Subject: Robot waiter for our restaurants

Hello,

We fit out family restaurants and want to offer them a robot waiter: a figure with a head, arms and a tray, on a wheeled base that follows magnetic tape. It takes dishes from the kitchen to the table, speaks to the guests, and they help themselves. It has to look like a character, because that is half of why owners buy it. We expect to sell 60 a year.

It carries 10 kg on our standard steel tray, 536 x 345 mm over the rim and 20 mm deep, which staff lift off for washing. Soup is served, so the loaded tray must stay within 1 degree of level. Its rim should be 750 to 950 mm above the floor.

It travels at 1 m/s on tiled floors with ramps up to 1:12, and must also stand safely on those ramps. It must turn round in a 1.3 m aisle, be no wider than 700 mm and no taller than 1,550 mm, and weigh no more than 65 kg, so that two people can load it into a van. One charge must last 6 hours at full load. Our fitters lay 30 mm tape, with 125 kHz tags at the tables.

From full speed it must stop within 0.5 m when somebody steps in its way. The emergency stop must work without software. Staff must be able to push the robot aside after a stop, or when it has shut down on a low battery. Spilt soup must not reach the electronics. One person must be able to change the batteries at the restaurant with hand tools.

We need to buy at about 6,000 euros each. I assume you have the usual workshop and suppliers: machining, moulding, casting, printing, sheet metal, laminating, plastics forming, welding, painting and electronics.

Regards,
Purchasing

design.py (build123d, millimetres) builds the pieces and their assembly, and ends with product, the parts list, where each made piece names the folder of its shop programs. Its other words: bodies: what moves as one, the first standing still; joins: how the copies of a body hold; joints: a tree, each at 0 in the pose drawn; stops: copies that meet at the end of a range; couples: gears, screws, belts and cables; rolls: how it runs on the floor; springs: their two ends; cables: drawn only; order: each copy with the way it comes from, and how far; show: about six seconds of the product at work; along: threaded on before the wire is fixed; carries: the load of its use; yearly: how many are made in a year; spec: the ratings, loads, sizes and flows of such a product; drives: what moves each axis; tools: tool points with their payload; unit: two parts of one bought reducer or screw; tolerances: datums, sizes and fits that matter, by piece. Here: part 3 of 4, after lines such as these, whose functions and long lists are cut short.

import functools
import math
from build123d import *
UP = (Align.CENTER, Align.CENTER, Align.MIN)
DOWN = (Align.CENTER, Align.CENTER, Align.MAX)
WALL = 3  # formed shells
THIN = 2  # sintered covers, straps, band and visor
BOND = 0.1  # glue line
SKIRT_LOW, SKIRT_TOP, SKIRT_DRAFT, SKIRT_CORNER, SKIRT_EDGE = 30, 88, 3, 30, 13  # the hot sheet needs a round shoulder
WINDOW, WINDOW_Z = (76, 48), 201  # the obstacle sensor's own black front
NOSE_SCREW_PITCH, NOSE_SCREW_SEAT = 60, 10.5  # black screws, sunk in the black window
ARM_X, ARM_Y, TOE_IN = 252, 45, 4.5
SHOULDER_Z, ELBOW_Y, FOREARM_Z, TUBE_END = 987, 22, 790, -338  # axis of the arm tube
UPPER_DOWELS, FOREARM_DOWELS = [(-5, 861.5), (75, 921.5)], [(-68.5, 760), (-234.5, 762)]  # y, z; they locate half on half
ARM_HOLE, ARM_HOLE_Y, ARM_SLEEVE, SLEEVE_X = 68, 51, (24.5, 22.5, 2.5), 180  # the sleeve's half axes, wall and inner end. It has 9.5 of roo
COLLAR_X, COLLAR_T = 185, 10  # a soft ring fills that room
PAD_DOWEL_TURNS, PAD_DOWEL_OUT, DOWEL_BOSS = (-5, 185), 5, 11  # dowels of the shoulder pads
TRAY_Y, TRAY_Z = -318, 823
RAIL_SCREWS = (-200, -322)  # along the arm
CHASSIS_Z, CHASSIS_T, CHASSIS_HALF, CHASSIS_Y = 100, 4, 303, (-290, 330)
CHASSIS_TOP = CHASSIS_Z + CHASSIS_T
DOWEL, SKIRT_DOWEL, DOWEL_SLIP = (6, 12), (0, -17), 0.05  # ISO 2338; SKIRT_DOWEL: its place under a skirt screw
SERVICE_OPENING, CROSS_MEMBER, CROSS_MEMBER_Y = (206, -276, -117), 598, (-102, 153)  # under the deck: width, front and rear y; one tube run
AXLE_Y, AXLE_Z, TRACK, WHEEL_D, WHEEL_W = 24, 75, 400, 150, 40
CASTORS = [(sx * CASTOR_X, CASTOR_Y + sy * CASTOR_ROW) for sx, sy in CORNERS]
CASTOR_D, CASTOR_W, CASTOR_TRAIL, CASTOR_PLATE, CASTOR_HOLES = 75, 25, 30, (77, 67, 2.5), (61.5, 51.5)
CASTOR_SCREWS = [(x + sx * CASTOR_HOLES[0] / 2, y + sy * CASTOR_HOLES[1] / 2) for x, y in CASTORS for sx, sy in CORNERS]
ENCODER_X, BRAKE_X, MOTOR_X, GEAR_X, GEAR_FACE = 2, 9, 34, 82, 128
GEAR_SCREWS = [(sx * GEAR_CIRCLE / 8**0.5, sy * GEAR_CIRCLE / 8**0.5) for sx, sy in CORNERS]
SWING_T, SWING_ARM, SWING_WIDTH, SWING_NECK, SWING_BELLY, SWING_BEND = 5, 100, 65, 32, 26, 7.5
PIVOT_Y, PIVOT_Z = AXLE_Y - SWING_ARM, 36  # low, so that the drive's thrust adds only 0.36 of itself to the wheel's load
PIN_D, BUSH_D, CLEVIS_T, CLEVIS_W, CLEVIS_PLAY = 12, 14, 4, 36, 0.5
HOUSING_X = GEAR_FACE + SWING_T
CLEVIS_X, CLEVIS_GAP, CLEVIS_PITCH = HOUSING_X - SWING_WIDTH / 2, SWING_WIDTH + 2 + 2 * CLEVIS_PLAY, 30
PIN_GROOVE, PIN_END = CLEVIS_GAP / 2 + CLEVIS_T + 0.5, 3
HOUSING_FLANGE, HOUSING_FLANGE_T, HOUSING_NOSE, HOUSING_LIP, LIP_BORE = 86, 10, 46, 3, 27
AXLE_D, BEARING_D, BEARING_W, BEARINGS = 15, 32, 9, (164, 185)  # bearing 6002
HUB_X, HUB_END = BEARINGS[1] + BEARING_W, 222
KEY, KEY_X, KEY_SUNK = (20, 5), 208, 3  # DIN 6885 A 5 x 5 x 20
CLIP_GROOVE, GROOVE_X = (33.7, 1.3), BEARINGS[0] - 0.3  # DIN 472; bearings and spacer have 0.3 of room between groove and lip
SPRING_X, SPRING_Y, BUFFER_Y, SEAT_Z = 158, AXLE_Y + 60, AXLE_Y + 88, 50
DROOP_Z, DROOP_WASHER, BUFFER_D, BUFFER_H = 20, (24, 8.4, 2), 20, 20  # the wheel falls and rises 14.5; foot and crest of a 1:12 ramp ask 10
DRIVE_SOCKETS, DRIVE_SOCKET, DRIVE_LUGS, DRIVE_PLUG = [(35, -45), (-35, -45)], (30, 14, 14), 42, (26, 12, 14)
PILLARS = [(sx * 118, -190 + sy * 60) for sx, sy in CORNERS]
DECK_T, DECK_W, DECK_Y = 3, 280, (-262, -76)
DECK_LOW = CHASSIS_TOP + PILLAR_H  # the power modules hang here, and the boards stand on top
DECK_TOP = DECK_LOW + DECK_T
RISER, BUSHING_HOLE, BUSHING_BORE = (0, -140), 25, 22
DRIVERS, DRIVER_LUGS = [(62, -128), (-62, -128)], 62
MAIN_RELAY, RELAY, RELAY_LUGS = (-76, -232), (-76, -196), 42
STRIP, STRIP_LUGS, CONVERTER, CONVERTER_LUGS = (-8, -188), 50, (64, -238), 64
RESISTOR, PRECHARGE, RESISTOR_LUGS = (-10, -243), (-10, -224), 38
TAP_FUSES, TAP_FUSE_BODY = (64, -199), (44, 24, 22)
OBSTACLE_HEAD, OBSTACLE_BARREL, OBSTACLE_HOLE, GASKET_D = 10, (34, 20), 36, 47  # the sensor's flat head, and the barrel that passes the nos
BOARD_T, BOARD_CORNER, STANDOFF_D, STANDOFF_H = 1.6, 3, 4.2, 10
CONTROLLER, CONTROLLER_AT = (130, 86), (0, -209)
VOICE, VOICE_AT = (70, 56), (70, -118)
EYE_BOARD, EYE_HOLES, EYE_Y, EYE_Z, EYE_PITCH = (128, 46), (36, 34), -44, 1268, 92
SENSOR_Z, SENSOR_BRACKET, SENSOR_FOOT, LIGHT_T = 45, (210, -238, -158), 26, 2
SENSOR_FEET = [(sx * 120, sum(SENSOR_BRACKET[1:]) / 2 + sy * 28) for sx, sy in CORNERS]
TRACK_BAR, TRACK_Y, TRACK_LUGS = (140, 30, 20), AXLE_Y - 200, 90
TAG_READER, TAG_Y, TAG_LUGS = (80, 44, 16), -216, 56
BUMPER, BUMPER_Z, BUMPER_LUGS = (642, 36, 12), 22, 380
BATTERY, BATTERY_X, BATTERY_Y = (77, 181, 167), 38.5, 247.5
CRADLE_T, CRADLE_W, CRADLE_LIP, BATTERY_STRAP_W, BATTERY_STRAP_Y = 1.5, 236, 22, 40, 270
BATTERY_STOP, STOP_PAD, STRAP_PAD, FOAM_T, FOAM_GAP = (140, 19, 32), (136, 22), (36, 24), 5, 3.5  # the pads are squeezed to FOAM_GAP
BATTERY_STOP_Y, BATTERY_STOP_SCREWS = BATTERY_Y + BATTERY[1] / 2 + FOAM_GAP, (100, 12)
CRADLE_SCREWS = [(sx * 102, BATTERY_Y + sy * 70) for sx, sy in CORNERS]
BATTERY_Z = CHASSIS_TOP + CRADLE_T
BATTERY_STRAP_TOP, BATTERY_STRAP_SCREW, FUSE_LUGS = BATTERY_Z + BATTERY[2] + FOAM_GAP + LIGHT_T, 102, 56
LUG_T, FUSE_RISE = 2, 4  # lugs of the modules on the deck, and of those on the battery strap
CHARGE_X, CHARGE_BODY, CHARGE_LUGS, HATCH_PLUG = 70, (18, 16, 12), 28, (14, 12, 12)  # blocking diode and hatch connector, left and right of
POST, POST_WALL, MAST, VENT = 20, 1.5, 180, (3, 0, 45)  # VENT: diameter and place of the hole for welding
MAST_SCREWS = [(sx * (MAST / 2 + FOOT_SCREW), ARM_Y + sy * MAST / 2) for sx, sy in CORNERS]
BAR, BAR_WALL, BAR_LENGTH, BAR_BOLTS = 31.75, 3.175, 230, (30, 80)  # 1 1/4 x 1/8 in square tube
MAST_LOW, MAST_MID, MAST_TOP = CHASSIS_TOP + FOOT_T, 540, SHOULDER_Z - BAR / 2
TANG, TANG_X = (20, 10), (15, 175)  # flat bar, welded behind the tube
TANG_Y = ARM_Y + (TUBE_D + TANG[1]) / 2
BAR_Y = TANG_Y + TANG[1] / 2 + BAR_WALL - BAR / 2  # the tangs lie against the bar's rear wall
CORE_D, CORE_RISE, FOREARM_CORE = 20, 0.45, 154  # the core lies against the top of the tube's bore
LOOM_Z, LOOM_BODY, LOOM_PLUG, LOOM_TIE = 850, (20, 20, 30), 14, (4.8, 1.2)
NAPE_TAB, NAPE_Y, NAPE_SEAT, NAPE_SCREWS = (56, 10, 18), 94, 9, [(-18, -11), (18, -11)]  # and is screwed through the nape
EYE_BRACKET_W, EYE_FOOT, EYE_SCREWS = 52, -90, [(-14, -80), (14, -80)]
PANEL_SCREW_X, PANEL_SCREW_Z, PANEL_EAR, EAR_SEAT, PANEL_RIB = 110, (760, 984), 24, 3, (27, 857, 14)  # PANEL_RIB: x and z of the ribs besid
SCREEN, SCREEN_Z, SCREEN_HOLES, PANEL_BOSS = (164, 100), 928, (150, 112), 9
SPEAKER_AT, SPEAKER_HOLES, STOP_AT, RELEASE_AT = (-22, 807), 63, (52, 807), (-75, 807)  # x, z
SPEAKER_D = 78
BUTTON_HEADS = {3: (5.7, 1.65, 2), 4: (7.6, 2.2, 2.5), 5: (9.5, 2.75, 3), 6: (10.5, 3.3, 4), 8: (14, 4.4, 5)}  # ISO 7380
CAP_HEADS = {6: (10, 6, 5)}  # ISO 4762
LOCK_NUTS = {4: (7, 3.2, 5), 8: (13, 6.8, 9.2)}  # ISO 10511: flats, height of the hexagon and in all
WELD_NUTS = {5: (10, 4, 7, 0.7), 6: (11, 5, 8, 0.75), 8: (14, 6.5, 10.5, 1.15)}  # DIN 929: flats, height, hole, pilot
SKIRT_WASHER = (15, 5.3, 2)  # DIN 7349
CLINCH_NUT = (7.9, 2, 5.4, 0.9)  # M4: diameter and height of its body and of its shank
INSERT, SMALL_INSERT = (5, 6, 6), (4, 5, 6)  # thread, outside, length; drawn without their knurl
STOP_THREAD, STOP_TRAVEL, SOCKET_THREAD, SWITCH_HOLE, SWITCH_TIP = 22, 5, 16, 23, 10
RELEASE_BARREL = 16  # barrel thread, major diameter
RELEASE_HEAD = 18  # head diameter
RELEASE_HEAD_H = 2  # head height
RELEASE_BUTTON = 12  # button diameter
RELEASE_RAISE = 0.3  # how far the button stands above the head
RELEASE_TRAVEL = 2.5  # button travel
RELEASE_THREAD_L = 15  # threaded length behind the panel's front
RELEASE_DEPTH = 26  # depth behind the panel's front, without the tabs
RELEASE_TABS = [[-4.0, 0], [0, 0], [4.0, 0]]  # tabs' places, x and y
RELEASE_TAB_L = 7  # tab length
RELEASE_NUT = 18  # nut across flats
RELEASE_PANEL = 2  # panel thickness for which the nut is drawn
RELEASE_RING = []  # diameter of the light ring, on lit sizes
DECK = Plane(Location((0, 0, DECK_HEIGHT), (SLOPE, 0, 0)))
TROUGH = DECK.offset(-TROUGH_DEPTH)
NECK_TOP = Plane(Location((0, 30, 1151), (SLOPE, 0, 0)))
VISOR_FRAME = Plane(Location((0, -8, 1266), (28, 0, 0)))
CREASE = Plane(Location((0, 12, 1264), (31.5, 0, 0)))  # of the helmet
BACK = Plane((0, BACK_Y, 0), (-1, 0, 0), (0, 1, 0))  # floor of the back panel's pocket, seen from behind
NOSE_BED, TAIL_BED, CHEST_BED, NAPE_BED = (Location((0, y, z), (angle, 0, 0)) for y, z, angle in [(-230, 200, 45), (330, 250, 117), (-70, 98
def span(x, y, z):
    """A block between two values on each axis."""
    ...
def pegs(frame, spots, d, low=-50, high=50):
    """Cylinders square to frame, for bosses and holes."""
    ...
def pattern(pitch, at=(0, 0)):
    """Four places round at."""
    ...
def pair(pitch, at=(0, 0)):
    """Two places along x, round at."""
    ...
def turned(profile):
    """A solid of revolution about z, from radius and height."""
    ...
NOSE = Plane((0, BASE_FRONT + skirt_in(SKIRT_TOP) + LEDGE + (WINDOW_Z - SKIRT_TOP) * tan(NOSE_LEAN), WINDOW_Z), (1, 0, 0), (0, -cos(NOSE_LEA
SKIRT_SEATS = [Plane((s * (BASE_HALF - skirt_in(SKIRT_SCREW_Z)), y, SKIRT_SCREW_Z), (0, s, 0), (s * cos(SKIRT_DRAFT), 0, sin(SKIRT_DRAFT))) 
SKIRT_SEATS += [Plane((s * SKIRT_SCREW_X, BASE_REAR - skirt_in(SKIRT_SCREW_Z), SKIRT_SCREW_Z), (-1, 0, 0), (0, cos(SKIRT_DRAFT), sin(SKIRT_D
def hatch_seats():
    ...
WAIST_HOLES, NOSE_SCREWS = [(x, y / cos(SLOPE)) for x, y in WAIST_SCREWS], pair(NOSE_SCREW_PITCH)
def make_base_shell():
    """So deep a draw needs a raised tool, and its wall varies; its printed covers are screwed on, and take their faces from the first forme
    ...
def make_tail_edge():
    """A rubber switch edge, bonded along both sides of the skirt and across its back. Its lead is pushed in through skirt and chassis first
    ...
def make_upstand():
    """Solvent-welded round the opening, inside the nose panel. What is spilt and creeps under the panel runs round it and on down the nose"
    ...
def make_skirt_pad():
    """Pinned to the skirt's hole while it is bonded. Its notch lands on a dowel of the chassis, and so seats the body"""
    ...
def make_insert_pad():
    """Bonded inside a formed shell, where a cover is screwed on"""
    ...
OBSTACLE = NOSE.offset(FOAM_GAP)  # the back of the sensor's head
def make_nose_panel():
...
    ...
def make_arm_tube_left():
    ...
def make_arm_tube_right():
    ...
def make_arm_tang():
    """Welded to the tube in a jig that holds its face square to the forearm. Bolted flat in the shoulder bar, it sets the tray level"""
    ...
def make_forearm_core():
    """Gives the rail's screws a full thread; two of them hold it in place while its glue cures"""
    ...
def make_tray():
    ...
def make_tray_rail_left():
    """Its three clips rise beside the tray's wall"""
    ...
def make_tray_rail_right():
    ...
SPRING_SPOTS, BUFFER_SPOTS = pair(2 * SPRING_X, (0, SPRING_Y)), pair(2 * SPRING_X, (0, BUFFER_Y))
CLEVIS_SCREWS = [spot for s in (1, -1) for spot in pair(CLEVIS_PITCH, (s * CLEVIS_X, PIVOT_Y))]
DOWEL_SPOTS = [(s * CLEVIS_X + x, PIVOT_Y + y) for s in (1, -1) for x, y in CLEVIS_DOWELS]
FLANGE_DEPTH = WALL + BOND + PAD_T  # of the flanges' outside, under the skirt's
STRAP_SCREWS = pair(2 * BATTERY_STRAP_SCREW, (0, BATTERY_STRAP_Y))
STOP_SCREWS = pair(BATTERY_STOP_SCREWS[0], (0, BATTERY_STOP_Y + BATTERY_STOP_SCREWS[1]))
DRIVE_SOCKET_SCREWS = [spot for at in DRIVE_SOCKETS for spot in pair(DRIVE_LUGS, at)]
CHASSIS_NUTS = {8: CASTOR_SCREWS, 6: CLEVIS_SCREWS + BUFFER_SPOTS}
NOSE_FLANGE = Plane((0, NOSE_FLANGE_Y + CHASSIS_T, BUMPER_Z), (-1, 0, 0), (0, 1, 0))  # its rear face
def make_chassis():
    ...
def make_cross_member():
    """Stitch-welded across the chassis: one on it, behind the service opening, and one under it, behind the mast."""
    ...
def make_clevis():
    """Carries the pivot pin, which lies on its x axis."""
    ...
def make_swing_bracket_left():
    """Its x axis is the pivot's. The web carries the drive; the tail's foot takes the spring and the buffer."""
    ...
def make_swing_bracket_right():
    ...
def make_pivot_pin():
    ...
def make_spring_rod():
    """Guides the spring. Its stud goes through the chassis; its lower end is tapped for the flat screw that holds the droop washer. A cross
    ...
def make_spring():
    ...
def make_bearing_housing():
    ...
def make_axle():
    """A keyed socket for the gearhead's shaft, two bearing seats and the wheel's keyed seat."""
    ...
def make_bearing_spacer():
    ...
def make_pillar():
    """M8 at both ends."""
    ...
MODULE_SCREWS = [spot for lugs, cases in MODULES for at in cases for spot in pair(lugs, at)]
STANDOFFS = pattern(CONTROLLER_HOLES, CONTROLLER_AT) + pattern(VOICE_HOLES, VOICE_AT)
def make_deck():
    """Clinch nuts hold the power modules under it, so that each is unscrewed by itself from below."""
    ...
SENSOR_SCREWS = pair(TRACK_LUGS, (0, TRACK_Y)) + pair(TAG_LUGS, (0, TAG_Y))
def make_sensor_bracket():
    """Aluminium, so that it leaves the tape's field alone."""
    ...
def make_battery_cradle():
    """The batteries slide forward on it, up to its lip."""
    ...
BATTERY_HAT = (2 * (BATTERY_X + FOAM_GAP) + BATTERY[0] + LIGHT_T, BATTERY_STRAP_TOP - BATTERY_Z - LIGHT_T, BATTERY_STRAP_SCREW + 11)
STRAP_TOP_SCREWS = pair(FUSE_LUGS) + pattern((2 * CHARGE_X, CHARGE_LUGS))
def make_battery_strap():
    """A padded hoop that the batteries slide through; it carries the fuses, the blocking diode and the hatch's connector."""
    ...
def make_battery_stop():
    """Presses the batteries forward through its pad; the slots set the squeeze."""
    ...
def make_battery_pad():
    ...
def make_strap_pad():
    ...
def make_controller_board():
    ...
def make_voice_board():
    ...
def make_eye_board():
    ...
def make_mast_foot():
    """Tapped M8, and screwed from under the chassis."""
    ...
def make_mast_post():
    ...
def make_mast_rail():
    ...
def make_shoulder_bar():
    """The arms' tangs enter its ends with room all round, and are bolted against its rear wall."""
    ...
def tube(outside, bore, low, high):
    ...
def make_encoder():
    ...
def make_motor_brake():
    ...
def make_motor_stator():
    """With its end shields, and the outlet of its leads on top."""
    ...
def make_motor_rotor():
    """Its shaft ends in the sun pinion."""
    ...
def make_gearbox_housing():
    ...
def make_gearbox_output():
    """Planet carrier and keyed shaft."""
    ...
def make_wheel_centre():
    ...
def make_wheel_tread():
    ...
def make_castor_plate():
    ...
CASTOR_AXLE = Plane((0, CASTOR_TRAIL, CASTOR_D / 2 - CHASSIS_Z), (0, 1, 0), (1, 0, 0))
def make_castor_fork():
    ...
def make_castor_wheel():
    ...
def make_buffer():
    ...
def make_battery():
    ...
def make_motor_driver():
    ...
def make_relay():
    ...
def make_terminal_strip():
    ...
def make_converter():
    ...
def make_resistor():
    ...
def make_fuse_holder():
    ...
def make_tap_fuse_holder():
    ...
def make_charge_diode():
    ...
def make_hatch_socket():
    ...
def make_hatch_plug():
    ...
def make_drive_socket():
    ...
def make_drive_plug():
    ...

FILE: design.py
def floor_sensor(size, lugs):
    with BuildPart() as sensor:
        Box(*size, align=DOWN)
        fillet(sensor.edges().filter_by(Axis.Z), 3)
        add(pegs(Plane.XY, pair(lugs), 4, -9, 0), mode=Mode.SUBTRACT)
    return sensor.part


def make_track_sensor():
    return floor_sensor(TRACK_BAR, TRACK_LUGS)


def make_tag_reader():
    return floor_sensor(TAG_READER, TAG_LUGS)


def make_bumper():
    """A rubber switch edge on its rail, which lies on z = 0."""
    with BuildPart() as bumper:
        Box(BUMPER[0], BUMPER[2], BUMPER[1], align=DOWN)
        fillet(bumper.edges().filter_by(Axis.X).group_by(Axis.Z)[0], 5.5)
        with BuildSketch(Plane.XZ):  # end caps
            RectangleRounded(BUMPER[0] - 0.2, 2 * BUMPER[1] + 2, SKIRT_CORNER)
        extrude(amount=BUMPER[2], both=True, mode=Mode.INTERSECT)
        add(pegs(Plane.XY, pair(BUMPER_LUGS), 4, -9, 0), mode=Mode.SUBTRACT)
    return bumper.part


def make_obstacle_sensor():
    """The back of its head lies on z = 0. Emitter and receiver each look through a glass of their own, and no pane lies before them."""
    with BuildPart() as sensor:
        Box(*WINDOW, OBSTACLE_HEAD, align=UP)
        fillet(sensor.edges().filter_by(Axis.Z), 3)
        Cylinder(OBSTACLE_BARREL[0] / 2, OBSTACLE_BARREL[1], align=DOWN)
        with Locations((0, 0, OBSTACLE_HEAD)):
            with Locations(*pair(22)):
                Cylinder(8, 0.5, align=DOWN, mode=Mode.SUBTRACT)
            with Locations(*NOSE_SCREWS):
                CounterBoreHole(2.25, 4.25, FOAM_GAP + OBSTACLE_HEAD - NOSE_SCREW_SEAT)
    return sensor.part


def panel_nut(thread, flats, height):
    with BuildPart() as nut:
        with BuildSketch():
            RegularPolygon(flats / 2, 6, major_radius=False)
            Circle(thread / 2, mode=Mode.SUBTRACT)
        extrude(amount=height)
    return nut.part


def make_weld_nut(d):
    flats, height, hole, pilot = WELD_NUTS[d]
    with BuildPart() as nut:
        add(panel_nut(d, flats, height))
        add(tube(hole - 0.05, d, -pilot, 0))
    return nut.part


def make_loom_socket():
    with BuildPart() as socket:
        Box(*LOOM_BODY, align=UP)
        Box(LOOM_BODY[0] - 3, LOOM_BODY[1] - 3, 10, align=UP, mode=Mode.SUBTRACT)
    return socket.part


def make_loom_plug():
    with BuildPart() as plug:
        Box(*LOOM_BODY[:2], LOOM_PLUG, align=DOWN)
        Box(LOOM_BODY[0] - 3.2, LOOM_BODY[1] - 3.2, 9.8, align=UP)
        add(span((-3, 3), (LOOM_BODY[1] / 2, LOOM_BODY[1] / 2 + 2.5), (-12, 6)))  # latch
    return plug.part


def make_cable_tie():
    """Round a mast post and the loom's socket."""
    width, t = LOOM_TIE
    loop = (POST + LOOM_BODY[0], POST)
    with BuildPart() as tie:
        with BuildSketch():
            RectangleRounded(loop[0] + 2 * t, loop[1] + 2 * t, t)
            Rectangle(*loop, mode=Mode.SUBTRACT)
            with Locations((loop[0] / 2, 0)):  # head
                Rectangle(5, 7, align=(Align.MIN, Align.CENTER))
        extrude(amount=width / 2, both=True)
    return tie.part


def make_screen():
    """Its board's face lies on z = 0, the glass toward +z."""
    with BuildPart() as screen:
        Box(*SCREEN, PANEL_BOSS - 0.3, align=UP)
        Box(SCREEN[0], SCREEN_HOLES[1] + 8, BOARD_T, align=DOWN)
        Box(110, 60, 9, align=DOWN)
        add(pegs(Plane.XY, pattern(SCREEN_HOLES), 3.4), mode=Mode.SUBTRACT)
    return screen.part


def make_speaker_frame():
    with BuildPart() as frame:
        with BuildSketch():
            RectangleRounded(SPEAKER_D, SPEAKER_D, 10)
            Circle(35, mode=Mode.SUBTRACT)
            with Locations(*pattern((SPEAKER_HOLES, SPEAKER_HOLES))):
                Circle(1.75, mode=Mode.SUBTRACT)
        extrude(amount=-0.8)
        add(turned([(0, -34), (24, -34), (25, -21), (28, -21), (36, -0.4), (35, -0.4), (27, -20), (0, -20)]))  # basket and magnet
    return frame.part


def make_speaker_cone():
    line = [(0, -13), (6, -14), (10, -17), (29, 0), (31.5, 2), (34, 0), (36.5, 0)]
    return turned(line + [(r, z + 0.4) for r, z in line[::-1]])


def make_stop_body():
    return turned([(0, -13), (STOP_THREAD / 2, -13), (STOP_THREAD / 2, 0), (14.75, 0), (14.75, 10), (13.75, 11), (9.1, 11), (9.1, 5), (0, 5)])


def make_stop_head():
    with BuildPart() as head:
        add(turned([(0, 5 + STOP_TRAVEL), (9, 5 + STOP_TRAVEL), (9, 20), (20, 20), (20, 39), (0, 39)]))
        fillet(head.edges().filter_by(GeomType.CIRCLE).sort_by(Axis.Z)[-1], 9)
    return head.part


def make_stop_contacts():
    with BuildPart() as contacts:
        add(span((-14.75, 14.75), (-14.75, 14.75), (-19, -13)))
        with Locations((0, 0, -19)), GridLocations(10, 0, 2, 1):
            Box(9.7, 38, 28, align=DOWN)
    return contacts.part

def make_release_body():
    with BuildPart() as body:
        with Locations((0, 0, RELEASE_HEAD_H / 2)):
            Cylinder(RELEASE_HEAD / 2, RELEASE_HEAD_H)
        chamfer(body.edges().sort_by(Axis.Z)[-1], 0.8)
        with Locations((0, 0, -RELEASE_THREAD_L / 2)):
            Cylinder(RELEASE_BARREL / 2, RELEASE_THREAD_L)
        with Locations((0, 0, -RELEASE_DEPTH / 2)):
            Cylinder(RELEASE_BARREL / 2 - 1, RELEASE_DEPTH)  # plastic switch block
        with Locations(*[(x, y, -RELEASE_DEPTH - RELEASE_TAB_L / 2) for x, y in RELEASE_TABS]):
            Box(0.5, 2.2 if RELEASE_BARREL < 14 else 2.8, RELEASE_TAB_L)
        with Locations(*[Location((x, y, -RELEASE_DEPTH - RELEASE_TAB_L + 2), (0, 90, 0)) for x, y in RELEASE_TABS]):
            Cylinder(0.6, 1, mode=Mode.SUBTRACT)
        for ring in RELEASE_RING:  # light ring round the button
            with Locations((0, 0, RELEASE_HEAD_H)):
                Cylinder(ring / 2, 0.5, mode=Mode.SUBTRACT)
        with Locations((0, 0, RELEASE_HEAD_H - 2.6 - RELEASE_TRAVEL)):
            Cylinder(RELEASE_BUTTON / 2 + 0.1, 9, align=(Align.CENTER, Align.CENTER, Align.MIN), mode=Mode.SUBTRACT)
    return body.part


def make_release_button():
    with BuildPart() as button:
        with Locations((0, 0, RELEASE_HEAD_H - 2.5)):
            Cylinder(RELEASE_BUTTON / 2, 2.5 + RELEASE_RAISE, align=(Align.CENTER, Align.CENTER, Align.MIN))
        fillet(button.edges().sort_by(Axis.Z)[-1], 0.25)
    return button.part


def make_release_nut():
    with BuildPart() as nut:
        with BuildSketch(Plane.XY.offset(-RELEASE_PANEL)):
            RegularPolygon(RELEASE_NUT / 2, 6, major_radius=False)
            Circle(RELEASE_BARREL / 2 + 0.04, mode=Mode.SUBTRACT)
        extrude(amount=-3)
    return nut.part


def make_switch_body():
    with BuildPart() as body:
        add(turned([(0, -17), (SWITCH_HOLE / 2 - 0.4, -17), (SWITCH_HOLE / 2 - 0.1, -8), (SWITCH_HOLE / 2 - 0.1, 0), (13, 0), (13, 1.2), (12, 2.2), (0, 2.2)]))
        with BuildSketch(Plane.XZ):  # sprung wings
            Polygon((-12.1, -THIN), (-11, -13), (11, -13), (12.1, -THIN), align=None)
        extrude(amount=2, both=True)
        Sphere(9.8, mode=Mode.SUBTRACT)
        with Locations((0, 0, -17)), GridLocations(0, 7, 1, 2):
            Box(6.3, 0.8, 8, align=DOWN)
    return body.part


def make_switch_rocker():
    with BuildPart() as rocker:
        Sphere(9.6)
        split(bisect_by=Plane(Location((0, 0, 3), (SWITCH_TIP, 0, 0))), keep=Keep.BOTTOM)
    return rocker.part


def make_charge_socket():
    with BuildPart() as socket:
        add(turned([(0, -7.5), (SOCKET_THREAD / 2, -7.5), (SOCKET_THREAD / 2, -2.5), (9.5, -2.5), (9.5, 0), (SOCKET_THREAD / 2, 0), (SOCKET_THREAD / 2, 11.5), (6.6, 11.5), (6.6, 1), (0, 1)]))
        with Locations((0, 0, -12)), PolarLocations(3.8, 3, 90):
            Cylinder(1, 21.5, align=UP)
    return socket.part


# ---- Standard parts


def key_socket(top, key, depth):
    with BuildPart() as socket:
        with BuildSketch(Plane.XY.offset(top)):
            RegularPolygon(key / 2, 6, major_radius=False)
        extrude(amount=-depth)
    return socket.part


def shank(d, length):
    return [(0, -length), (0.4 * d, -length), (d / 2, 0.1 * d - length)]


def make_button_screw(d, length):
    head, height, key = BUTTON_HEADS[d]
    with BuildPart() as screw:
        with BuildSketch(Plane.XZ):
            with BuildLine():
                Polyline((0.38 * d, height), (0, height), *shank(d, length), (d / 2, 0), (head / 2, 0), (head / 2, 0.15 * height))
                RadiusArc((head / 2, 0.15 * height), (0.38 * d, height), -0.6 * head)
            make_face()
        revolve(axis=Axis.Z)
        add(key_socket(height, key, 0.6 * height), mode=Mode.SUBTRACT)
    return screw.part


def make_cap_screw(d, length):
    head, height, key = CAP_HEADS[d]
    return turned([*shank(d, length), (d / 2, 0), (head / 2, 0), (head / 2, height), (0, height)]) - key_socket(height, key, height / 2)


def make_rail_screw():
    return turned([*shank(4, 30), (2, -2.48), (4.48, 0), (0, 0)]) - key_socket(0, 2.5, 1.7)  # ISO 10642


def make_tapping_screw():
    with BuildPart() as screw:
        add(turned([(0, -9.5), (0.3, -9.5), (1.45, -7.2), (1.45, 0), (2.75, 0), (2.75, 1.4), (1.8, 2.4), (0, 2.4)]))
        with Locations((0, 0, 2.4)), PolarLocations(0, 2, angular_range=180):
            Box(3, 0.6, 1.3, align=DOWN, mode=Mode.SUBTRACT)
    return screw.part


def make_lock_nut(d):
    flats, hexagon, height = LOCK_NUTS[d]
    with BuildPart() as nut:
        add(panel_nut(d, flats, hexagon))
        add(turned([(d / 2, hexagon), (0.47 * flats, hexagon), (0.4 * flats, height), (d / 2, height)]))
    return nut.part


def make_clinch_nut():
    body, height, shank_d, depth = CLINCH_NUT
    return turned([(2, -depth), (shank_d / 2, -depth), (shank_d / 2, 0), (body / 2, 0), (body / 2, height), (2, height)])


def make_dowel():
    d, length = DOWEL
    with BuildPart() as dowel:
        Cylinder(d / 2, length, align=UP)
        chamfer(dowel.edges().filter_by(GeomType.CIRCLE), d / 10)
    return dowel.part


def make_key():
    with BuildPart() as key:
        with BuildSketch():
            SlotOverall(*KEY)
        extrude(amount=KEY[1])
        chamfer(key.faces().filter_by(Axis.Z).edges(), 0.3)
    return key.part


def make_bush():
    """0.04 over its seat."""
    return turned([(PIN_D / 2 + 0.02, -8), (BUSH_D / 2 - 0.5, -8), (BUSH_D / 2 + 0.02, -7.2), (BUSH_D / 2 + 0.02, 0), (10, 0), (10, 1), (PIN_D / 2 + 0.02, 1)])


def circlip(groove, width, lug, gap, t):
    """Sprung into its groove; width and lug are negative for a bore."""
    with BuildPart() as clip:
        with BuildSketch():
            for reach, window in ((width, (100, 100)), (lug, (3 * gap, groove))):
                with BuildSketch(mode=Mode.PRIVATE) as ring:
                    Circle(groove / 2 + max(reach, 0))
                    Circle(groove / 2 + min(reach, 0), mode=Mode.SUBTRACT)
                    with Locations((0, -groove / 2 - 1)):
                        Rectangle(*window, mode=Mode.INTERSECT)
                add(ring.sketch)
            Rectangle(gap, groove, align=(Align.CENTER, Align.MAX), mode=Mode.SUBTRACT)
        extrude(amount=t)
    return clip.part


def make_bushing(t):
    """Snaps into a hole in sheet of thickness t, and guards the cables."""
    hole, bore = BUSHING_HOLE / 2, BUSHING_BORE / 2
    with BuildPart() as bushing:
        add(turned([(bore, 1.5), (hole + 2, 1.5), (hole + 2, 0), (hole - 0.1, 0), (hole - 0.1, -t), (hole + 0.4, -t), (hole - 0.5, -t - 4), (bore, -t - 4)]))
        with PolarLocations(0, 3, angular_range=180):
            Box(2 * BUSHING_HOLE, 1.5, 10, align=DOWN, mode=Mode.SUBTRACT)
    return bushing.part


# ---- Places

SIDES = (1, -1)  # left, right
OVER = Rot(180, 0, 0)


def places(frame, spots, z=0, turn=Location()):
    return [frame.location * Pos(x, y, z) * turn for x, y in spots]


def across(side, x, y, z):
    """A plane whose z points outward on that side, and whose y points up."""
    return Plane((side * x, y, z), (0, side, 0), (side, 0, 0))


DRIVES = [across(side, 0, AXLE_Y, AXLE_Z) for side in SIDES]
PIVOTS = [across(side, CLEVIS_X, PIVOT_Y, PIVOT_Z) for side in SIDES]
SPRINGS, BUFFERS = SPRING_SPOTS[::-1], BUFFER_SPOTS[::-1]
SWITCH_SEAT, SOCKET_SEAT = hatch_fittings()
STOP, RELEASE = BACK.location * Pos(*STOP_AT), BACK.location * Pos(*RELEASE_AT)
SPEAKER = BACK.location * Pos(*SPEAKER_AT, -THIN - PANEL_BOSS)
BOARD_Z = DECK_LOW + STANDOFF_H
POSTS = pattern((MAST, MAST), (0, ARM_Y))
FLOOR = Plane.XY
PAD_SEATS = [*[Plane((side * (BATTERY_X + 12), BATTERY_STRAP_Y, BATTERY_STRAP_TOP - LIGHT_T), (0, 1, 0), (0, 0, 1)) for side in SIDES],
             *[across(side, (BATTERY_HAT[0] - LIGHT_T) / 2, BATTERY_STRAP_Y, BATTERY_Z + BATTERY[2] / 2) for side in SIDES]]
LOOM = Vector(POSTS[2][0] + (POST + LOOM_BODY[0]) / 2, POSTS[2][1], LOOM_Z)  # on the right rear post, behind the back panel
DIODE, HATCH_SOCKET = (Location((side * CHARGE_X, BATTERY_STRAP_Y, BATTERY_STRAP_TOP), (0, 0, 90)) for side in SIDES)
STRAP_TOP_SPOTS = [(x, BATTERY_STRAP_Y + y) for x, y in STRAP_TOP_SCREWS]
NOSE_SEATS, PANEL_SEATS = [Plane(place) for place in places(NOSE, NOSE_SCREWS)], panel_seats(1) + panel_seats(-1)
INSERT_SEATS = [seat.offset(-WALL - BOND) for seat in NOSE_SEATS] + [seat.offset(-WALL - 0.3) for seat in PANEL_SEATS]  # the torso is hollow under its pads
HELMET_TAB = Plane(NECK_TOP.location * NAPE.location)

if __name__ == "__main__":
    insert, standoff, clinch_nut, arm_collar = tube(INSERT[1], INSERT[0], -INSERT[2], 0), tube(STANDOFF_D, 3, 0, STANDOFF_H), make_clinch_nut(), make_arm_collar()
    m3x6, m4x8, m4x10, m4x12, m5x8, m5x10, m8x12, m8x16 = (make_button_screw(*size) for size in [(3, 6), (4, 8), (4, 10), (4, 12), (5, 8), (5, 10), (8, 12), (8, 16)])
    weld_nuts, tang, forearm_core, dowel = {d: make_weld_nut(d) for d in WELD_NUTS}, make_arm_tang(), make_forearm_core(), make_dowel()
    washer, small_nut, lock_nut = tube(*SKIRT_WASHER[:2], 0, SKIRT_WASHER[2]), make_lock_nut(4), make_lock_nut(8)
    insert_pad, small_insert = make_insert_pad(), tube(SMALL_INSERT[1], SMALL_INSERT[0], -SMALL_INSERT[2], 0)
    clevis, pin, bush, rod, spring, buffer = make_clevis(), make_pivot_pin(), make_bush(), make_spring_rod(), make_spring(), make_buffer()
    pin_clip, bore_clip, droop_washer = circlip(11.5, 1.5, 3.3, 3.3, 1), circlip(CLIP_GROOVE[0], -2.8, -5.4, 6.6, 1.2), tube(*DROOP_WASHER[:2], 0, DROOP_WASHER[2])
    encoder, brake, stator, rotor, gearbox, output = make_encoder(), make_motor_brake(), make_motor_stator(), make_motor_rotor(), make_gearbox_housing(), make_gearbox_output()
    housing, axle, spacer, key, centre, tread = make_bearing_housing(), make_axle(), make_bearing_spacer(), make_key(), make_wheel_centre(), make_wheel_tread()
    inner_ring, outer_ring = tube(20.4, AXLE_D, 0, BEARING_W), tube(BEARING_D, 20.6, 0, BEARING_W)
    castor_plate, castor_fork, castor_wheel = make_castor_plate(), make_castor_fork(), make_castor_wheel()
    pillar, driver, battery, strap_pad, drive_socket, drive_plug = make_pillar(), make_motor_driver(), make_battery(), make_strap_pad(), make_drive_socket(), make_drive_plug()
    foot, post, rail = make_mast_foot(), make_mast_post(), make_mast_rail()
    skirt_pad, forearm_left, forearm_right, hand = make_skirt_pad(), make_forearm_left_half(), make_forearm_right_half(), make_hand()
    housing_screw, rail_screw, tapping_screw = make_cap_screw(6, 25), make_rail_screw(), make_tapping_screw()
    clevis_screw, skirt_screw, m5x16, wheel_screw, nose_screw = (make_button_screw(*size) for size in [(6, 16), (5, 25), (5, 16), (5, 12), (4, 20)])
    assembly = Compound(children=[
        Location() * make_chassis(),  # Chassis-1
        *[across(1, -CROSS_MEMBER / 2, y, z).location * make_cross_member() for y, z in zip(CROSS_MEMBER_Y, (CHASSIS_TOP + POST / 2, CHASSIS_Z - POST / 2))],  # Cross member
        *[place * weld_nuts[8] for place in places(FLOOR, CHASSIS_NUTS[8], CHASSIS_TOP)],  # Weld nut M8
        *[place * weld_nuts[6] for place in places(FLOOR, CHASSIS_NUTS[6], CHASSIS_TOP)],  # Weld nut M6
        *[seat.offset(-FLANGE_DEPTH - CHASSIS_T).location * OVER * weld_nuts[5] for seat in SKIRT_SEATS],  # Weld nut M5
        *[place * dowel for place in places(FLOOR, DOWEL_SPOTS, CHASSIS_TOP - DOWEL[1])],  # Clevis dowel
        *[place * dowel for seat in SKIRT_SEATS[:4] for place in places(seat, [SKIRT_DOWEL], -FLANGE_DEPTH - CHASSIS_T)],  # Skirt dowel
        *[place * castor_plate for place in places(FLOOR, CASTORS, CHASSIS_Z)],  # Castor plate
        *[place * castor_fork for place in places(FLOOR, CASTORS, CHASSIS_Z)],  # Castor fork
        *[place * CASTOR_AXLE.location * castor_wheel for place in places(FLOOR, CASTORS, CHASSIS_Z)],  # Castor wheel
        *[place * m8x16 for place in places(FLOOR, CASTOR_SCREWS, CHASSIS_Z - CASTOR_PLATE[2], OVER)],  # Castor screw, thread lock
        *[Pos(side * CLEVIS_X, PIVOT_Y, PIVOT_Z) * clevis for side in SIDES],  # Clevis
        *[place * clevis_screw for place in places(FLOOR, CLEVIS_SCREWS, CHASSIS_Z - CLEVIS_T, OVER)],  # Clevis screw, thread lock
        *[pivot.location * pin for pivot in PIVOTS],  # Pivot pin
        *[pivot.location * turn * Pos(0, 0, PIN_GROOVE + 0.05) * pin_clip for pivot in PIVOTS for turn in (Location(), Rot(0, 180, 0))],  # Pin circlip
        *[place * rod for place in places(FLOOR, SPRINGS, DROOP_Z)],  # Spring rod
        *[place * lock_nut for place in places(FLOOR, SPRINGS, CHASSIS_TOP)],  # Rod nut
        *[place * droop_washer for place in places(FLOOR, SPRINGS, DROOP_Z, OVER)],  # Droop washer
        *[place * m8x12 for place in places(FLOOR, SPRINGS, DROOP_Z - DROOP_WASHER[2], OVER)],  # Droop screw, thread lock
        *[place * spring for place in places(FLOOR, SPRINGS, SEAT_Z)],  # Spring
        *[place * buffer for place in places(FLOOR, BUFFERS, CHASSIS_Z)],  # Bump stop
        Pos(0, PIVOT_Y, PIVOT_Z) * make_swing_bracket_left(),  # Swing bracket left-1
        Pos(0, PIVOT_Y, PIVOT_Z) * make_swing_bracket_right(),  # Swing bracket right-1
        *[pivot.location * turn * Pos(0, 0, SWING_WIDTH / 2) * bush for pivot in PIVOTS for turn in (Location(), OVER)],  # Pivot bush
        *[drive.location * encoder for drive in DRIVES],  # Encoder
        *[drive.location * brake for drive in DRIVES],  # Motor brake
        *[drive.location * stator for drive in DRIVES],  # Motor stator
        *[drive.location * rotor for drive in DRIVES],  # Motor rotor
        *[drive.location * gearbox for drive in DRIVES],  # Gearbox housing
        *[drive.location * output for drive in DRIVES],  # Gearbox output
        *[drive.location * housing for drive in DRIVES],  # Bearing housing
        *[place * housing_screw for drive in DRIVES for place in places(drive, GEAR_SCREWS, HOUSING_X + HOUSING_FLANGE_T)],  # Housing screw, thread lock
        *[drive.offset(x).location * inner_ring for drive in DRIVES for x in BEARINGS],  # Bearing inner ring
        *[drive.offset(x).location * outer_ring for drive in DRIVES for x in BEARINGS],  # Bearing outer ring
        *[drive.offset(GROOVE_X - CLIP_GROOVE[1] + 0.05).location * bore_clip for drive in DRIVES],  # Bearing circlip
        *[drive.offset(BEARINGS[0] + BEARING_W).location * spacer for drive in DRIVES],  # Bearing spacer
        *[drive.location * axle for drive in DRIVES],  # Axle
        *[drive.location * Plane((0, AXLE_D / 2 - KEY_SUNK, KEY_X), (0, 0, 1), (0, 1, 0)).location * key for drive in DRIVES],  # Wheel key
        *[drive.location * centre for drive in DRIVES],  # Wheel centre
        *[drive.location * tread for drive in DRIVES],  # Wheel tread
        *[drive.offset(HUB_END).location * tube(20, 5.3, 0, 1.5) for drive in DRIVES],  # Wheel washer
        *[drive.offset(HUB_END + 1.5).location * wheel_screw for drive in DRIVES],  # Wheel screw, thread lock
        Pos(0, 0, SENSOR_Z) * make_sensor_bracket(),  # Sensor bracket-1
        Pos(0, TRACK_Y, SENSOR_Z) * make_track_sensor(),  # Track sensor-1
        Pos(0, TAG_Y, SENSOR_Z) * make_tag_reader(),  # Tag reader-1
        *[place * m4x8 for place in places(FLOOR, SENSOR_SCREWS, SENSOR_Z + LIGHT_T)],  # Sensor screw, nylon patch
        *[place * m4x8 for place in places(FLOOR, SENSOR_FEET, CHASSIS_Z - LIGHT_T, OVER)],  # Sensor bracket screw, thread lock
        NOSE_FLANGE.offset(-CHASSIS_T).location * make_bumper(),  # Bumper switch edge-1
        *[place * m4x10 for place in places(NOSE_FLANGE, pair(BUMPER_LUGS))],  # Bumper screw, thread lock
        *[place * drive_socket for place in places(FLOOR, DRIVE_SOCKETS, CHASSIS_TOP)],  # Drive socket
        *[place * drive_plug for place in places(FLOOR, DRIVE_SOCKETS, CHASSIS_TOP + DRIVE_SOCKET[2])],  # Drive plug
        *[place * m4x8 for place in places(FLOOR, DRIVE_SOCKET_SCREWS, CHASSIS_TOP + LUG_T)],  # Drive socket screw, nylon patch
        Pos(0, BATTERY_Y, CHASSIS_TOP) * make_battery_cradle(),  # Battery cradle-1
        *[place * m4x8 for place in places(FLOOR, CRADLE_SCREWS, BATTERY_Z)],  # Cradle screw, thread lock
        *[Pos(side * BATTERY_X, BATTERY_Y, BATTERY_Z) * battery for side in SIDES],  # Battery
        Pos(0, BATTERY_STOP_Y, CHASSIS_TOP) * make_battery_stop(),  # Battery stop-1
        Plane((0, BATTERY_STOP_Y, CHASSIS_TOP + BATTERY_STOP[2] / 2 + 3), BACK.x_dir, BACK.z_dir).location * make_battery_pad(),  # Battery pad-1
        *[place * m4x8 for place in places(FLOOR, STOP_SCREWS, CHASSIS_TOP + LIGHT_T)],  # Battery stop screw, thread lock
        Pos(0, BATTERY_STRAP_Y, BATTERY_Z) * make_battery_strap(),  # Battery strap-1
        *[seat.location * strap_pad for seat in PAD_SEATS],  # Strap pad
        *[place * m4x10 for place in places(FLOOR, STRAP_SCREWS, BATTERY_Z + LIGHT_T)],  # Battery strap screw, thread lock
        Pos(0, BATTERY_STRAP_Y, BATTERY_STRAP_TOP) * make_fuse_holder(),  # Fuse holder-1
        DIODE * make_charge_diode(),  # Charge diode-1
        HATCH_SOCKET * make_hatch_socket(),  # Hatch socket-1
        HATCH_SOCKET * Pos(0, 0, CHARGE_BODY[2]) * make_hatch_plug(),  # Hatch plug-1
        *[place * m4x12 for place in places(FLOOR, STRAP_TOP_SPOTS, BATTERY_STRAP_TOP - LIGHT_T, OVER)],  # Fuse holder screw
        *[place * small_nut for place in places(FLOOR, STRAP_TOP_SPOTS, BATTERY_STRAP_TOP + FUSE_RISE)],  # Fuse holder nut
        *[place * pillar for place in places(FLOOR, PILLARS, CHASSIS_TOP)],  # Pillar
        *[place * m8x16 for place in places(FLOOR, PILLARS, CHASSIS_Z, OVER) + places(FLOOR, PILLARS, DECK_TOP)],  # Pillar screw, thread lock
        Pos(0, 0, DECK_TOP) * make_deck(),  # Deck-1
        Pos(*RISER, DECK_TOP) * make_bushing(DECK_T),  # Deck bushing-1
        *[place * driver for place in places(FLOOR, DRIVERS, DECK_LOW, OVER)],  # Motor driver
        Pos(*RELAY, DECK_LOW) * OVER * make_relay(),  # Drive relay-1
        Pos(*MAIN_RELAY, DECK_LOW) * OVER * make_relay(),  # Main relay-1
        Pos(*STRIP, DECK_LOW) * OVER * make_terminal_strip(),  # Terminal strip-1
        Pos(*CONVERTER, DECK_LOW) * OVER * make_converter(),  # Converter-1
        Pos(*RESISTOR, DECK_LOW) * OVER * make_resistor(),  # Braking resistor-1
        Pos(*PRECHARGE, DECK_LOW) * OVER * make_resistor(),  # Precharge resistor-1
        Pos(*TAP_FUSES, DECK_LOW) * OVER * make_tap_fuse_holder(),  # Tap fuse holder-1
        *[place * m4x8 for place in places(FLOOR, MODULE_SCREWS, DECK_LOW - LUG_T, OVER)],  # Module screw, nylon patch
        *[place * clinch_nut for place in places(FLOOR, MODULE_SCREWS, DECK_TOP)],  # Module nut
        *[place * standoff for place in places(FLOOR, STANDOFFS, DECK_LOW) + places(EYES, pattern(EYE_HOLES), -STANDOFF_H)],  # Standoff
        Pos(*CONTROLLER_AT, BOARD_Z) * make_controller_board(),  # Controller board-1
        Pos(*VOICE_AT, BOARD_Z) * make_voice_board(),  # Voice board-1
        EYES.location * make_eye_board(),  # Eye board-1
        *[place * m3x6 for place in places(FLOOR, STANDOFFS, BOARD_Z + BOARD_T) + places(EYES, pattern(EYE_HOLES), BOARD_T)],  # Board screw
        *[Pos(x, y, CHASSIS_TOP) * Rot(0, 0, 180 * (x < 0)) * foot for x, y in POSTS],  # Mast foot
        *[place * post for place in places(FLOOR, POSTS, MAST_LOW)],  # Mast post
        *[Pos(0, ARM_Y, z) * Rot(0, 0, turn) * Pos((POST - MAST) / 2, MAST / 2) * Rot(0, 90, 0) * rail for z, turns in ((MAST_MID, (90, 270, 0, 180)), (MAST_TOP - POST / 2, (90, 270))) for turn in turns],  # Mast rail
        across(1, -BAR_LENGTH / 2, BAR_Y, SHOULDER_Z).location * make_shoulder_bar(),  # Shoulder bar-1
        *[place * m8x12 for place in places(FLOOR, MAST_SCREWS, CHASSIS_Z, OVER)],  # Mast screw, thread lock
        Location(LOOM, (0, 180, 0)) * make_loom_socket(),  # Loom socket-1
        Location(LOOM, (0, 180, 0)) * make_loom_plug(),  # Loom plug-1
        Pos(LOOM) * Pos(-LOOM_BODY[0] / 2, 0, -20) * make_cable_tie(),  # Cable tie-1
        Location() * make_base_shell(),  # Base shell-1
        *[seat.offset(-WALL - BOND).location * skirt_pad for seat in SKIRT_SEATS],  # Skirt pad
        *[seat.location * washer for seat in SKIRT_SEATS],  # Skirt washer
        *[seat.offset(SKIRT_WASHER[2]).location * skirt_screw for seat in SKIRT_SEATS],  # Skirt screw, nylon patch
        Location() * make_tail_edge(),  # Tail switch edge-1
        TROUGH.location * make_upstand(),  # Upstand-1
        NOSE_BED * make_nose_panel(),  # Nose panel-1
        OBSTACLE.location * make_obstacle_sensor(),  # Obstacle sensor-1
        OBSTACLE.location * make_sensor_gasket(),  # Sensor gasket-1
        *[seat.offset(NOSE_SCREW_SEAT).location * nose_screw for seat in NOSE_SEATS],  # Nose screw, nylon patch
        *[seat.location * insert_pad for seat in INSERT_SEATS],  # Insert pad
        *[seat.location * small_insert for seat in INSERT_SEATS],  # Pad insert
        Location() * make_hatch_frame(),  # Hatch frame-1
        *[seat.offset(-WALL - 0.4).location * insert for seat in hatch_seats()],  # Hatch insert
        TAIL_BED * make_tail_hatch(),  # Tail hatch-1
        *[seat.offset(5).location * m5x16 for seat in hatch_seats()],  # Hatch screw, nylon patch
        SWITCH_SEAT.location * make_switch_body(),  # Main switch-1
        SWITCH_SEAT.location * make_switch_rocker(),  # Main switch rocker-1
        SOCKET_SEAT.offset(-THIN).location * make_charge_socket(),  # Charge socket-1
        SOCKET_SEAT.location * panel_nut(SOCKET_THREAD, 18, 2),  # Charge socket nut-1
        DECK.location * make_waist_ring(),  # Waist ring-1
        *[place * insert for place in places(DECK, WAIST_HOLES, 0, OVER)],  # Waist insert
        *[place * m5x10 for place in places(DECK, WAIST_HOLES, -WALL, OVER)],  # Waist screw, nylon patch
        DECK.location * make_torso_left(),  # Torso left-1
        DECK.location * make_torso_right(),  # Torso right-1
        DECK.location * make_front_strap(),  # Front strap-1
        DECK.location * make_back_strap(),  # Back strap-1
        DECK.location * make_waist_band_left(),  # Waist band left-1
        DECK.location * make_waist_band_right(),  # Waist band right-1
        CHEST_BED * make_front_yoke(),  # Front yoke-1
        NAPE_BED * make_back_yoke(),  # Back yoke-1
        DECK.location * make_shoulder_pad_left(),  # Shoulder pad left-1
        DECK.location * make_shoulder_pad_right(),  # Shoulder pad right-1
        *[seat.offset(-PAD_DOWEL_OUT).location * dowel for side in SIDES for seat in peg_seats(side)[2:]],  # Pad dowel
        Location() * make_back_panel(),  # Back panel-1
        *[seat.offset(EAR_SEAT).location * m4x12 for seat in PANEL_SEATS],  # Back panel screw, nylon patch
        BACK.location * Pos(0, SCREEN_Z, -THIN - PANEL_BOSS) * make_screen(),  # Touch screen-1
        SPEAKER * make_speaker_frame(),  # Speaker-1
        SPEAKER * make_speaker_cone(),  # Speaker cone-1

        *[place * tapping_screw for spots, t in ((TAPPING_SPOTS[:4], BOARD_T), (TAPPING_SPOTS[4:], 0.8)) for place in places(BACK, spots, -THIN - PANEL_BOSS - t, OVER)],  # Tapping screw
        STOP * make_stop_body(),  # Emergency stop button-1
        STOP * make_stop_head(),  # Emergency stop head-1
        STOP * tube(29, STOP_THREAD, -THIN - 6, -THIN),  # Emergency stop nut-1
        STOP * make_stop_contacts(),  # Emergency stop contacts-1
        RELEASE * make_release_body(),  # Brake release switch-1
        RELEASE * make_release_button(),  # Brake release button-1
        RELEASE * make_release_nut(),  # Brake release nut-1
        Location() * make_arm_tube_left(),  # Arm tube left-1
        Location() * make_arm_tube_right(),  # Arm tube right-1
        *[Plane((side * TANG_X[0], TANG_Y, SHOULDER_Z), (0, 0, 1), (side, 0, 0)).location * tang for side in SIDES],  # Arm tang
        *[arm_place(side) * Plane((0, TUBE_END, FOREARM_Z + CORE_RISE), (1, 0, 0), (0, 1, 0)).location * forearm_core for side in SIDES],  # Forearm core
        *[Plane((side * x, BAR_Y + BAR / 2, SHOULDER_Z), BACK.x_dir, BACK.z_dir).location * m8x16 for side in SIDES for x in BAR_BOLTS],  # Arm bolt, thread lock
        arm_place(1) * make_upper_arm_outer_left(),  # Upper arm outer left-1
        arm_place(1) * make_upper_arm_inner_left(),  # Upper arm inner left-1
        arm_place(-1) * make_upper_arm_outer_right(),  # Upper arm outer right-1
        arm_place(-1) * make_upper_arm_inner_right(),  # Upper arm inner right-1
        *[across(side, COLLAR_X + COLLAR_T, ARM_HOLE_Y, SHOULDER_Z).location * arm_collar for side in SIDES],  # Arm collar
        *[arm_place(side) * forearm_left for side in SIDES],  # Forearm left half
        *[arm_place(side) * forearm_right for side in SIDES],  # Forearm right half
        *[arm_place(side) * hand for side in SIDES],  # Hand
        *[arm_place(side) * place * dowel for side in SIDES for place in places(Plane.YZ, FOREARM_DOWELS + UPPER_DOWELS, -DOWEL[1] / 2)],  # Arm dowel
        Pos(0, TRAY_Y, TRAY_Z) * make_tray_rail_left(),  # Tray rail left-1
        Pos(0, TRAY_Y, TRAY_Z) * make_tray_rail_right(),  # Tray rail right-1
        *[Pos(on_arm(side, y, TRAY_Z)) * rail_screw for side in SIDES for y in RAIL_SCREWS],  # Rail screw, thread lock
        Pos(0, TRAY_Y, TRAY_Z) * make_tray(),  # Tray-1
        NECK_TOP.location * make_neck(),  # Neck-1
        *[place * insert for place in places(NECK_TOP, EYE_SCREWS)],  # Neck insert
        NECK_TOP.location * make_eye_bracket(),  # Eye bracket-1
        *[place * m5x8 for place in places(NECK_TOP, EYE_SCREWS, LIGHT_T)],  # Eye bracket screw, nylon patch
        NECK_TOP.location * make_helmet_jaw(),  # Helmet jaw-1
        *[place * insert for place in places(HELMET_TAB, NAPE_SCREWS)],  # Helmet insert
        *[place * m5x16 for place in places(HELMET_TAB, NAPE_SCREWS, NAPE_SEAT)],  # Helmet screw, nylon patch
        CREASE.location * make_helmet_dome(),  # Helmet dome-1
        VISOR_FRAME.location * make_visor(),  # Visor-1
    ])


# ---- The product

WHITE, YELLOW, ORANGE, GREY = "white paint", "#f0c814 paint", "#eda812 paint", "dark grey paint"
STEEL, TURNED_STEEL, SHEET_ALUMINIUM = "mild steel S235", "steel C45", "aluminium 5052-H32"
MADE = {
    ("ABS", WHITE): ["Base shell", "Torso left", "Torso right", "Back strap", "Helmet dome"],
    ("ABS", YELLOW): ["Front strap"],
    ("ABS", ORANGE): ["Waist band left", "Waist band right"],
    ("ABS", "white plastic"): ["Skirt pad", "Insert pad", "Upstand"],
    ("PA12", WHITE): ["Back panel", "Neck", "Helmet jaw", "Forearm left half", "Forearm right half", "Hand"],
    ("PA12", YELLOW): ["Nose panel", "Tail hatch", "Front yoke", "Back yoke", "Shoulder pad left", "Shoulder pad right", "Upper arm outer left", "Upper arm outer right", "Upper arm inner left", "Upper arm inner right"],
    ("PA12", "white plastic"): ["Hatch frame", "Waist ring"],
    ("acrylic", "smoked black clear"): ["Visor"],
    ("foam", "black foam"): ["Battery pad", "Strap pad", "Sensor gasket"],
    ("foam", "white foam"): ["Arm collar"],
    (STEEL, GREY): ["Chassis", "Cross member", "Battery cradle", "Battery strap", "Battery stop", "Mast foot", "Mast post", "Mast rail", "Shoulder bar"],
    (STEEL, "zinc steel"): ["Clevis"],
    ("structural steel S355", "zinc steel"): ["Swing bracket left", "Swing bracket right", "Arm tube left", "Arm tube right", "Arm tang"],
    ("free-cutting steel 11SMnPb30", "zinc steel"): ["Pillar", "Spring rod", "Bearing spacer"],
    (TURNED_STEEL, "blackened steel"): ["Pivot pin", "Axle"],
    ("spring steel", "zinc steel"): ["Spring"],
    ("stainless steel 304", "stainless steel"): ["Tray rail left", "Tray rail right"],
    ("aluminium 6061-T6", "aluminium"): ["Bearing housing", "Forearm core"],
    (SHEET_ALUMINIUM, "aluminium"): ["Deck", "Sensor bracket"],
    (SHEET_ALUMINIUM, "black paint"): ["Eye bracket"],
    ("FR4", "green plastic"): ["Controller board", "Voice board"],
    ("FR4", "black plastic"): ["Eye board"],
}
STANDARD = {
    "ISO7380 M3x6": ["Board screw"],
    "ISO7380 M4x8": ["Sensor screw, nylon patch", "Module screw, nylon patch", "Drive socket screw, nylon patch", "Sensor bracket screw, thread lock", "Cradle screw, thread lock", "Battery stop screw, thread lock"],
    "ISO7380 M4x10": ["Bumper screw, thread lock", "Battery strap screw, thread lock"], "ISO7380 M4x12": ["Fuse holder screw", "Back panel screw, nylon patch"],
    "ISO7380 M5x8": ["Eye bracket screw, nylon patch"], "ISO7380 M5x10": ["Waist screw, nylon patch"], "ISO7380 M5x12": ["Wheel screw, thread lock"],
    "ISO7380 M5x16": ["Hatch screw, nylon patch", "Helmet screw, nylon patch"], "ISO7380 M5x25": ["Skirt screw, nylon patch"], "ISO7380 M6x16": ["Clevis screw, thread lock"],
    "ISO7380 M8x12": ["Mast screw, thread lock", "Droop screw, thread lock"], "ISO7380 M8x16": ["Castor screw, thread lock", "Pillar screw, thread lock", "Arm bolt, thread lock"], "ISO4762 M6x25": ["Housing screw, thread lock"],
    "ISO10642 M4x30": ["Rail screw, thread lock"], "TAPPING 2.9x9.5": ["Tapping screw"], "ISO2338 6x12": ["Clevis dowel", "Skirt dowel", "Pad dowel", "Arm dowel"],
    "ISO10511 M4": ["Fuse holder nut"], "CLINCH M4": ["Module nut"], "ISO7040 M8": ["Rod nut"], "STANDOFF M3x10": ["Standoff"],
    "INSERT M4x6": ["Pad insert"], "INSERT M5x6": ["Hatch insert", "Waist insert", "Neck insert", "Helmet insert"], "BEARING 6002": ["Bearing inner ring", "Bearing outer ring"],
}
GEARMOTOR = "brushless motor 24 V 100 W 3000 rpm with Hall sensors, 500-line encoder and spring-applied brake 0.5 N m, planetary gearbox 20:1, 80 flange"
CASTOR = "plate swivel castor 75 x 25, polyurethane, 100 high, 75 kg"
DRIVE_WHEEL = "drive wheel 150 x 40, polyurethane on aluminium, keyed bore 15, 150 kg"
STOP_BUTTON = "emergency stop button 22 mm, 40 mm head, twist release, 2 NC"
MAIN_SWITCH = "round rocker switch, hole 23, on-off, 20 A 24 V"
CHARGE_SOCKET = "GX16 panel socket, 3 pins, 7 A, with nut"
LOOM_CONNECTOR = "wire-to-wire plug and socket, 18 ways, keyed and latching, 2 A"
DRIVE_CONNECTOR = "sealed wire-to-wire plug and socket with fixing lugs, 3 ways 15 A and 12 ways 2 A, keyed and latching"
PUSH_BUTTON = "panel push button 16 mm, momentary, flush, 3 A"
HATCH_CONNECTOR = "wire-to-wire plug and socket with fixing lugs, 3 ways, keyed and latching, 8 A"
LOUDSPEAKER = "loudspeaker 3 in, square frame 78, 8 ohm 10 W"


def bought(name, material, finish, grams, *threads, **more):
    return {"bought": name, "material": material, "finish": finish, "grams": grams, **({"threads": list(threads)} if threads else {}), **more}


def thread(male, d, pitch, start, end, at=(0, 0)):
    return {"male": male, "d": d, "pitch": pitch, "from": [*at, start], "to": [*at, end]}


BOUGHT = {
    "Nose screw, nylon patch": {"bought": "ISO7380 M4x20", "finish": "blackened steel"},
    "Encoder": bought(GEARMOTOR, "pa6", "black plastic", 45),
    "Motor brake": bought(GEARMOTOR, "steel", "blackened steel", 240),
    "Motor stator": bought(GEARMOTOR, "steel", "black paint", 780),
    "Motor rotor": bought(GEARMOTOR, "steel", "steel", 260),
    "Gearbox housing": bought(GEARMOTOR, "aluminium", "aluminium", 850, *[thread(False, 6, 1, GEAR_FACE, GEAR_FACE - 14, at) for at in GEAR_SCREWS]),
    "Gearbox output": bought(GEARMOTOR, "steel", "steel", 480),
    "Wheel centre": bought(DRIVE_WHEEL, "aluminium", "aluminium", 430),
    "Wheel tread": bought(DRIVE_WHEEL, "polyurethane rubber", "black rubber", 240),
    "Wheel key": bought("parallel key DIN6885 A 5 x 5 x 20, steel C45", "steel", "steel", 3.7),
    "Wheel washer": bought("shaft end washer M5, 20 x 1.5", "steel", "zinc steel", 3.4),
    "Skirt washer": bought("heavy washer DIN 7349 M5, 15 x 2, zinc steel", "steel", "zinc steel", 2.4),
    "Droop washer": bought("large or penny washer ISO7093 M8, 24 x 2, zinc steel", "steel", "zinc steel", 6.2),
    **{f"Weld nut M{d}": bought(f"hexagon weld nut DIN 929 M{d}", "mild steel", GREY, grams, thread(False, d, pitch, -WELD_NUTS[d][3], WELD_NUTS[d][1])) for d, pitch, grams in ((5, 0.8, 2), (6, 1, 3), (8, 1.25, 6))},
    "Pin circlip": bought("shaft circlip DIN 471 12 x 1, groove 11.5 x 1.1", "spring steel", "blackened steel", 0.5),
    "Bearing circlip": bought("bore circlip DIN 472 32 x 1.2, groove 33.7 x 1.3", "spring steel", "blackened steel", 2.3),
    "Pivot bush": bought("flanged plain bush 12 x 14 x 9, flange 20, plastic", "filled pa6 with solid lubricant", "dark grey plastic", 0.8),
    "Bump stop": bought("rubber bump stop 20 x 20 with stud M6 x 10", "rubber", "black rubber", 14, thread(True, 6, 1, 0, 10)),
    "Castor plate": bought(CASTOR, "zinc steel", "zinc steel", 153),
    "Castor fork": bought(CASTOR, "zinc steel", "zinc steel", 194),
    "Castor wheel": bought(CASTOR, "polyurethane rubber", "grey rubber", 87),
    "Battery": bought("sealed lead-acid battery 12 V 20 Ah, 181 x 77 x 167", "ABS", "black plastic", 6000),
    "Fuse holder": bought("blade fuse holder, three ways with a common feed, with fuses 20 A, 5 A and 2 A, 32 V", "pa6", "black plastic", 45),
    "Tap fuse holder": bought("blade fuse holder, two separate ways, with two fuses 2 A, 32 V", "pa6", "black plastic", 35),
    "Drive socket": bought(DRIVE_CONNECTOR, "pa6", "black plastic", 10),
    "Drive plug": bought(DRIVE_CONNECTOR, "pa6", "black plastic", 9),
    "Terminal strip": bought("terminal block, 4 poles, 4 mm2, 32 A, with two jumper bars", "pa6", "grey plastic", 30),
    **dict.fromkeys(["Main relay", "Drive relay"], bought("power relay, coil 12 V 1.6 W, changeover contact 40 A 30 V", "pa6", "black plastic", 40)),
    "Precharge resistor": bought("aluminium-clad precharge resistor 22 ohm, 25 W", "aluminium", "aluminium", 16),
    "Charge diode": bought("Schottky blocking diode module 10 A 60 V, insulated case", "aluminium", "black paint", 12),
    "Hatch socket": bought(HATCH_CONNECTOR, "pa6", "white plastic", 5),
    "Hatch plug": bought(HATCH_CONNECTOR, "pa6", "white plastic", 4),
    "Braking resistor": bought("aluminium-clad braking resistor 2.2 ohm, 25 W", "aluminium", "aluminium", 16),
    "Loom socket": bought(LOOM_CONNECTOR, "pa6", "white plastic", 9),
    "Loom plug": bought(LOOM_CONNECTOR, "pa6", "white plastic", 8),
    "Cable tie": bought("nylon cable tie 4.8 x 200", "pa6", "black plastic", 1, flexible=True),
    "Converter": bought("DC-DC converter module 24 V to 12 V 5 A, with low-voltage cut-out", "aluminium", "aluminium", 85),
    "Motor driver": bought("brushless motor driver 24 V, 8 A, 15 A peak, with Hall and encoder inputs", "aluminium", "black paint", 190),
    "Track sensor": bought("magnetic guide sensor, 8 points, 12 V", "aluminium", "black paint", 150, *[thread(False, 4, 0.7, 0, -9, at) for at in pair(TRACK_LUGS)]),
    "Tag reader": bought("RFID floor tag reader 125 kHz, 12 V", "ABS", "black plastic", 70, *[thread(False, 4, 0.7, 0, -9, at) for at in pair(TAG_LUGS)]),
    "Bumper switch edge": bought("rubber safety switch edge 642 x 36 on aluminium rail, NC, two leads, 24 V 1 A", "rubber", "black rubber", 295, *[thread(False, 4, 0.7, 0, -9, at) for at in pair(BUMPER_LUGS)]),
    "Tail switch edge": bought("rubber safety switch edge 12 x 14, self-adhesive, U-shaped 690 x 708 with moulded corners, NC, 24 V 1 A", "rubber", "black rubber", 350),
    "Obstacle sensor": bought("infrared time-of-flight 3D obstacle sensor 12 V 2 W, panel mount, IP65, view 105 x 78 deg, range 2000, two sets of box-shaped fields with a select input, slow and stop outputs", "ABS", "black plastic", 70),
    "Touch screen": bought("serial touch screen 7 in, 12 V 3 W", "glass", "black glass", 260),
    "Speaker": bought(LOUDSPEAKER, "zinc steel", "zinc steel", 175),
    "Speaker cone": bought(LOUDSPEAKER, "paper", "black paper", 3, flexible=True),
    "Emergency stop button": bought(STOP_BUTTON, "pa6", "yellow plastic", 14, thread(True, STOP_THREAD, 1.5, -13, -0.5)),
    "Emergency stop head": bought(STOP_BUTTON, "pa6", "red plastic", 14),
    "Emergency stop nut": bought(STOP_BUTTON, "pa6", "grey plastic", 4, thread(False, STOP_THREAD, 1.5, -THIN - 6, -THIN)),
    "Emergency stop contacts": bought(STOP_BUTTON, "pa6", "grey plastic", 28),
    "Brake release switch": bought(PUSH_BUTTON, "stainless steel 304", "stainless steel", 13.7, thread(True, RELEASE_BARREL, 1, 0, -RELEASE_THREAD_L)),
    "Brake release button": bought(PUSH_BUTTON, "stainless steel 304", "stainless steel", 2.3),
    "Brake release nut": bought(PUSH_BUTTON, "nickel brass", "nickel", 2.4, thread(False, RELEASE_BARREL, 1, -RELEASE_PANEL, -RELEASE_PANEL - 3)),
    "Main switch": bought(MAIN_SWITCH, "pa6", "black plastic", 6),
    "Main switch rocker": bought(MAIN_SWITCH, "pc", "black plastic", 2.5),
    "Charge socket": bought(CHARGE_SOCKET, "zinc alloy, nickel plated", "nickel", 12, thread(True, SOCKET_THREAD, 1, 0, 11.5)),
    "Charge socket nut": bought(CHARGE_SOCKET, "brass, nickel plated", "nickel", 1.4, thread(False, SOCKET_THREAD, 1, 0, 2)),
    "Deck bushing": bought("nylon snap-in grommet for a 25 mm hole, bore 22, 3 mm panel", "pa6", "black plastic", 1.1, flexible=True),
    "Tray": bought("deep-drawn catering tray 536 x 345 x 20, stainless 0.8", "stainless steel 304", "stainless steel", 1350),
}


def copies(name, first, last=None):
    return [f"{name}-{n}" for n in range(first, (last or first) + 1)]


def put(names, way=None, travel=0, **more):
    names = [names] if isinstance(names, str) else names
    return {"put": names, **({"from": [round(v, 4) for v in way], "travel": travel} if way else {}), **more}


def group(name, *steps):
    return {"group": name, "steps": list(steps)}


def xyz(point):
    return [round(v, 2) for v in point]


def hinge(name, on, at, axis, **more):
    return {"name": name, "type": "hinge", "on": on, "moves": name, "at": xyz(at), "axis": [round(v, 4) for v in axis], **more}
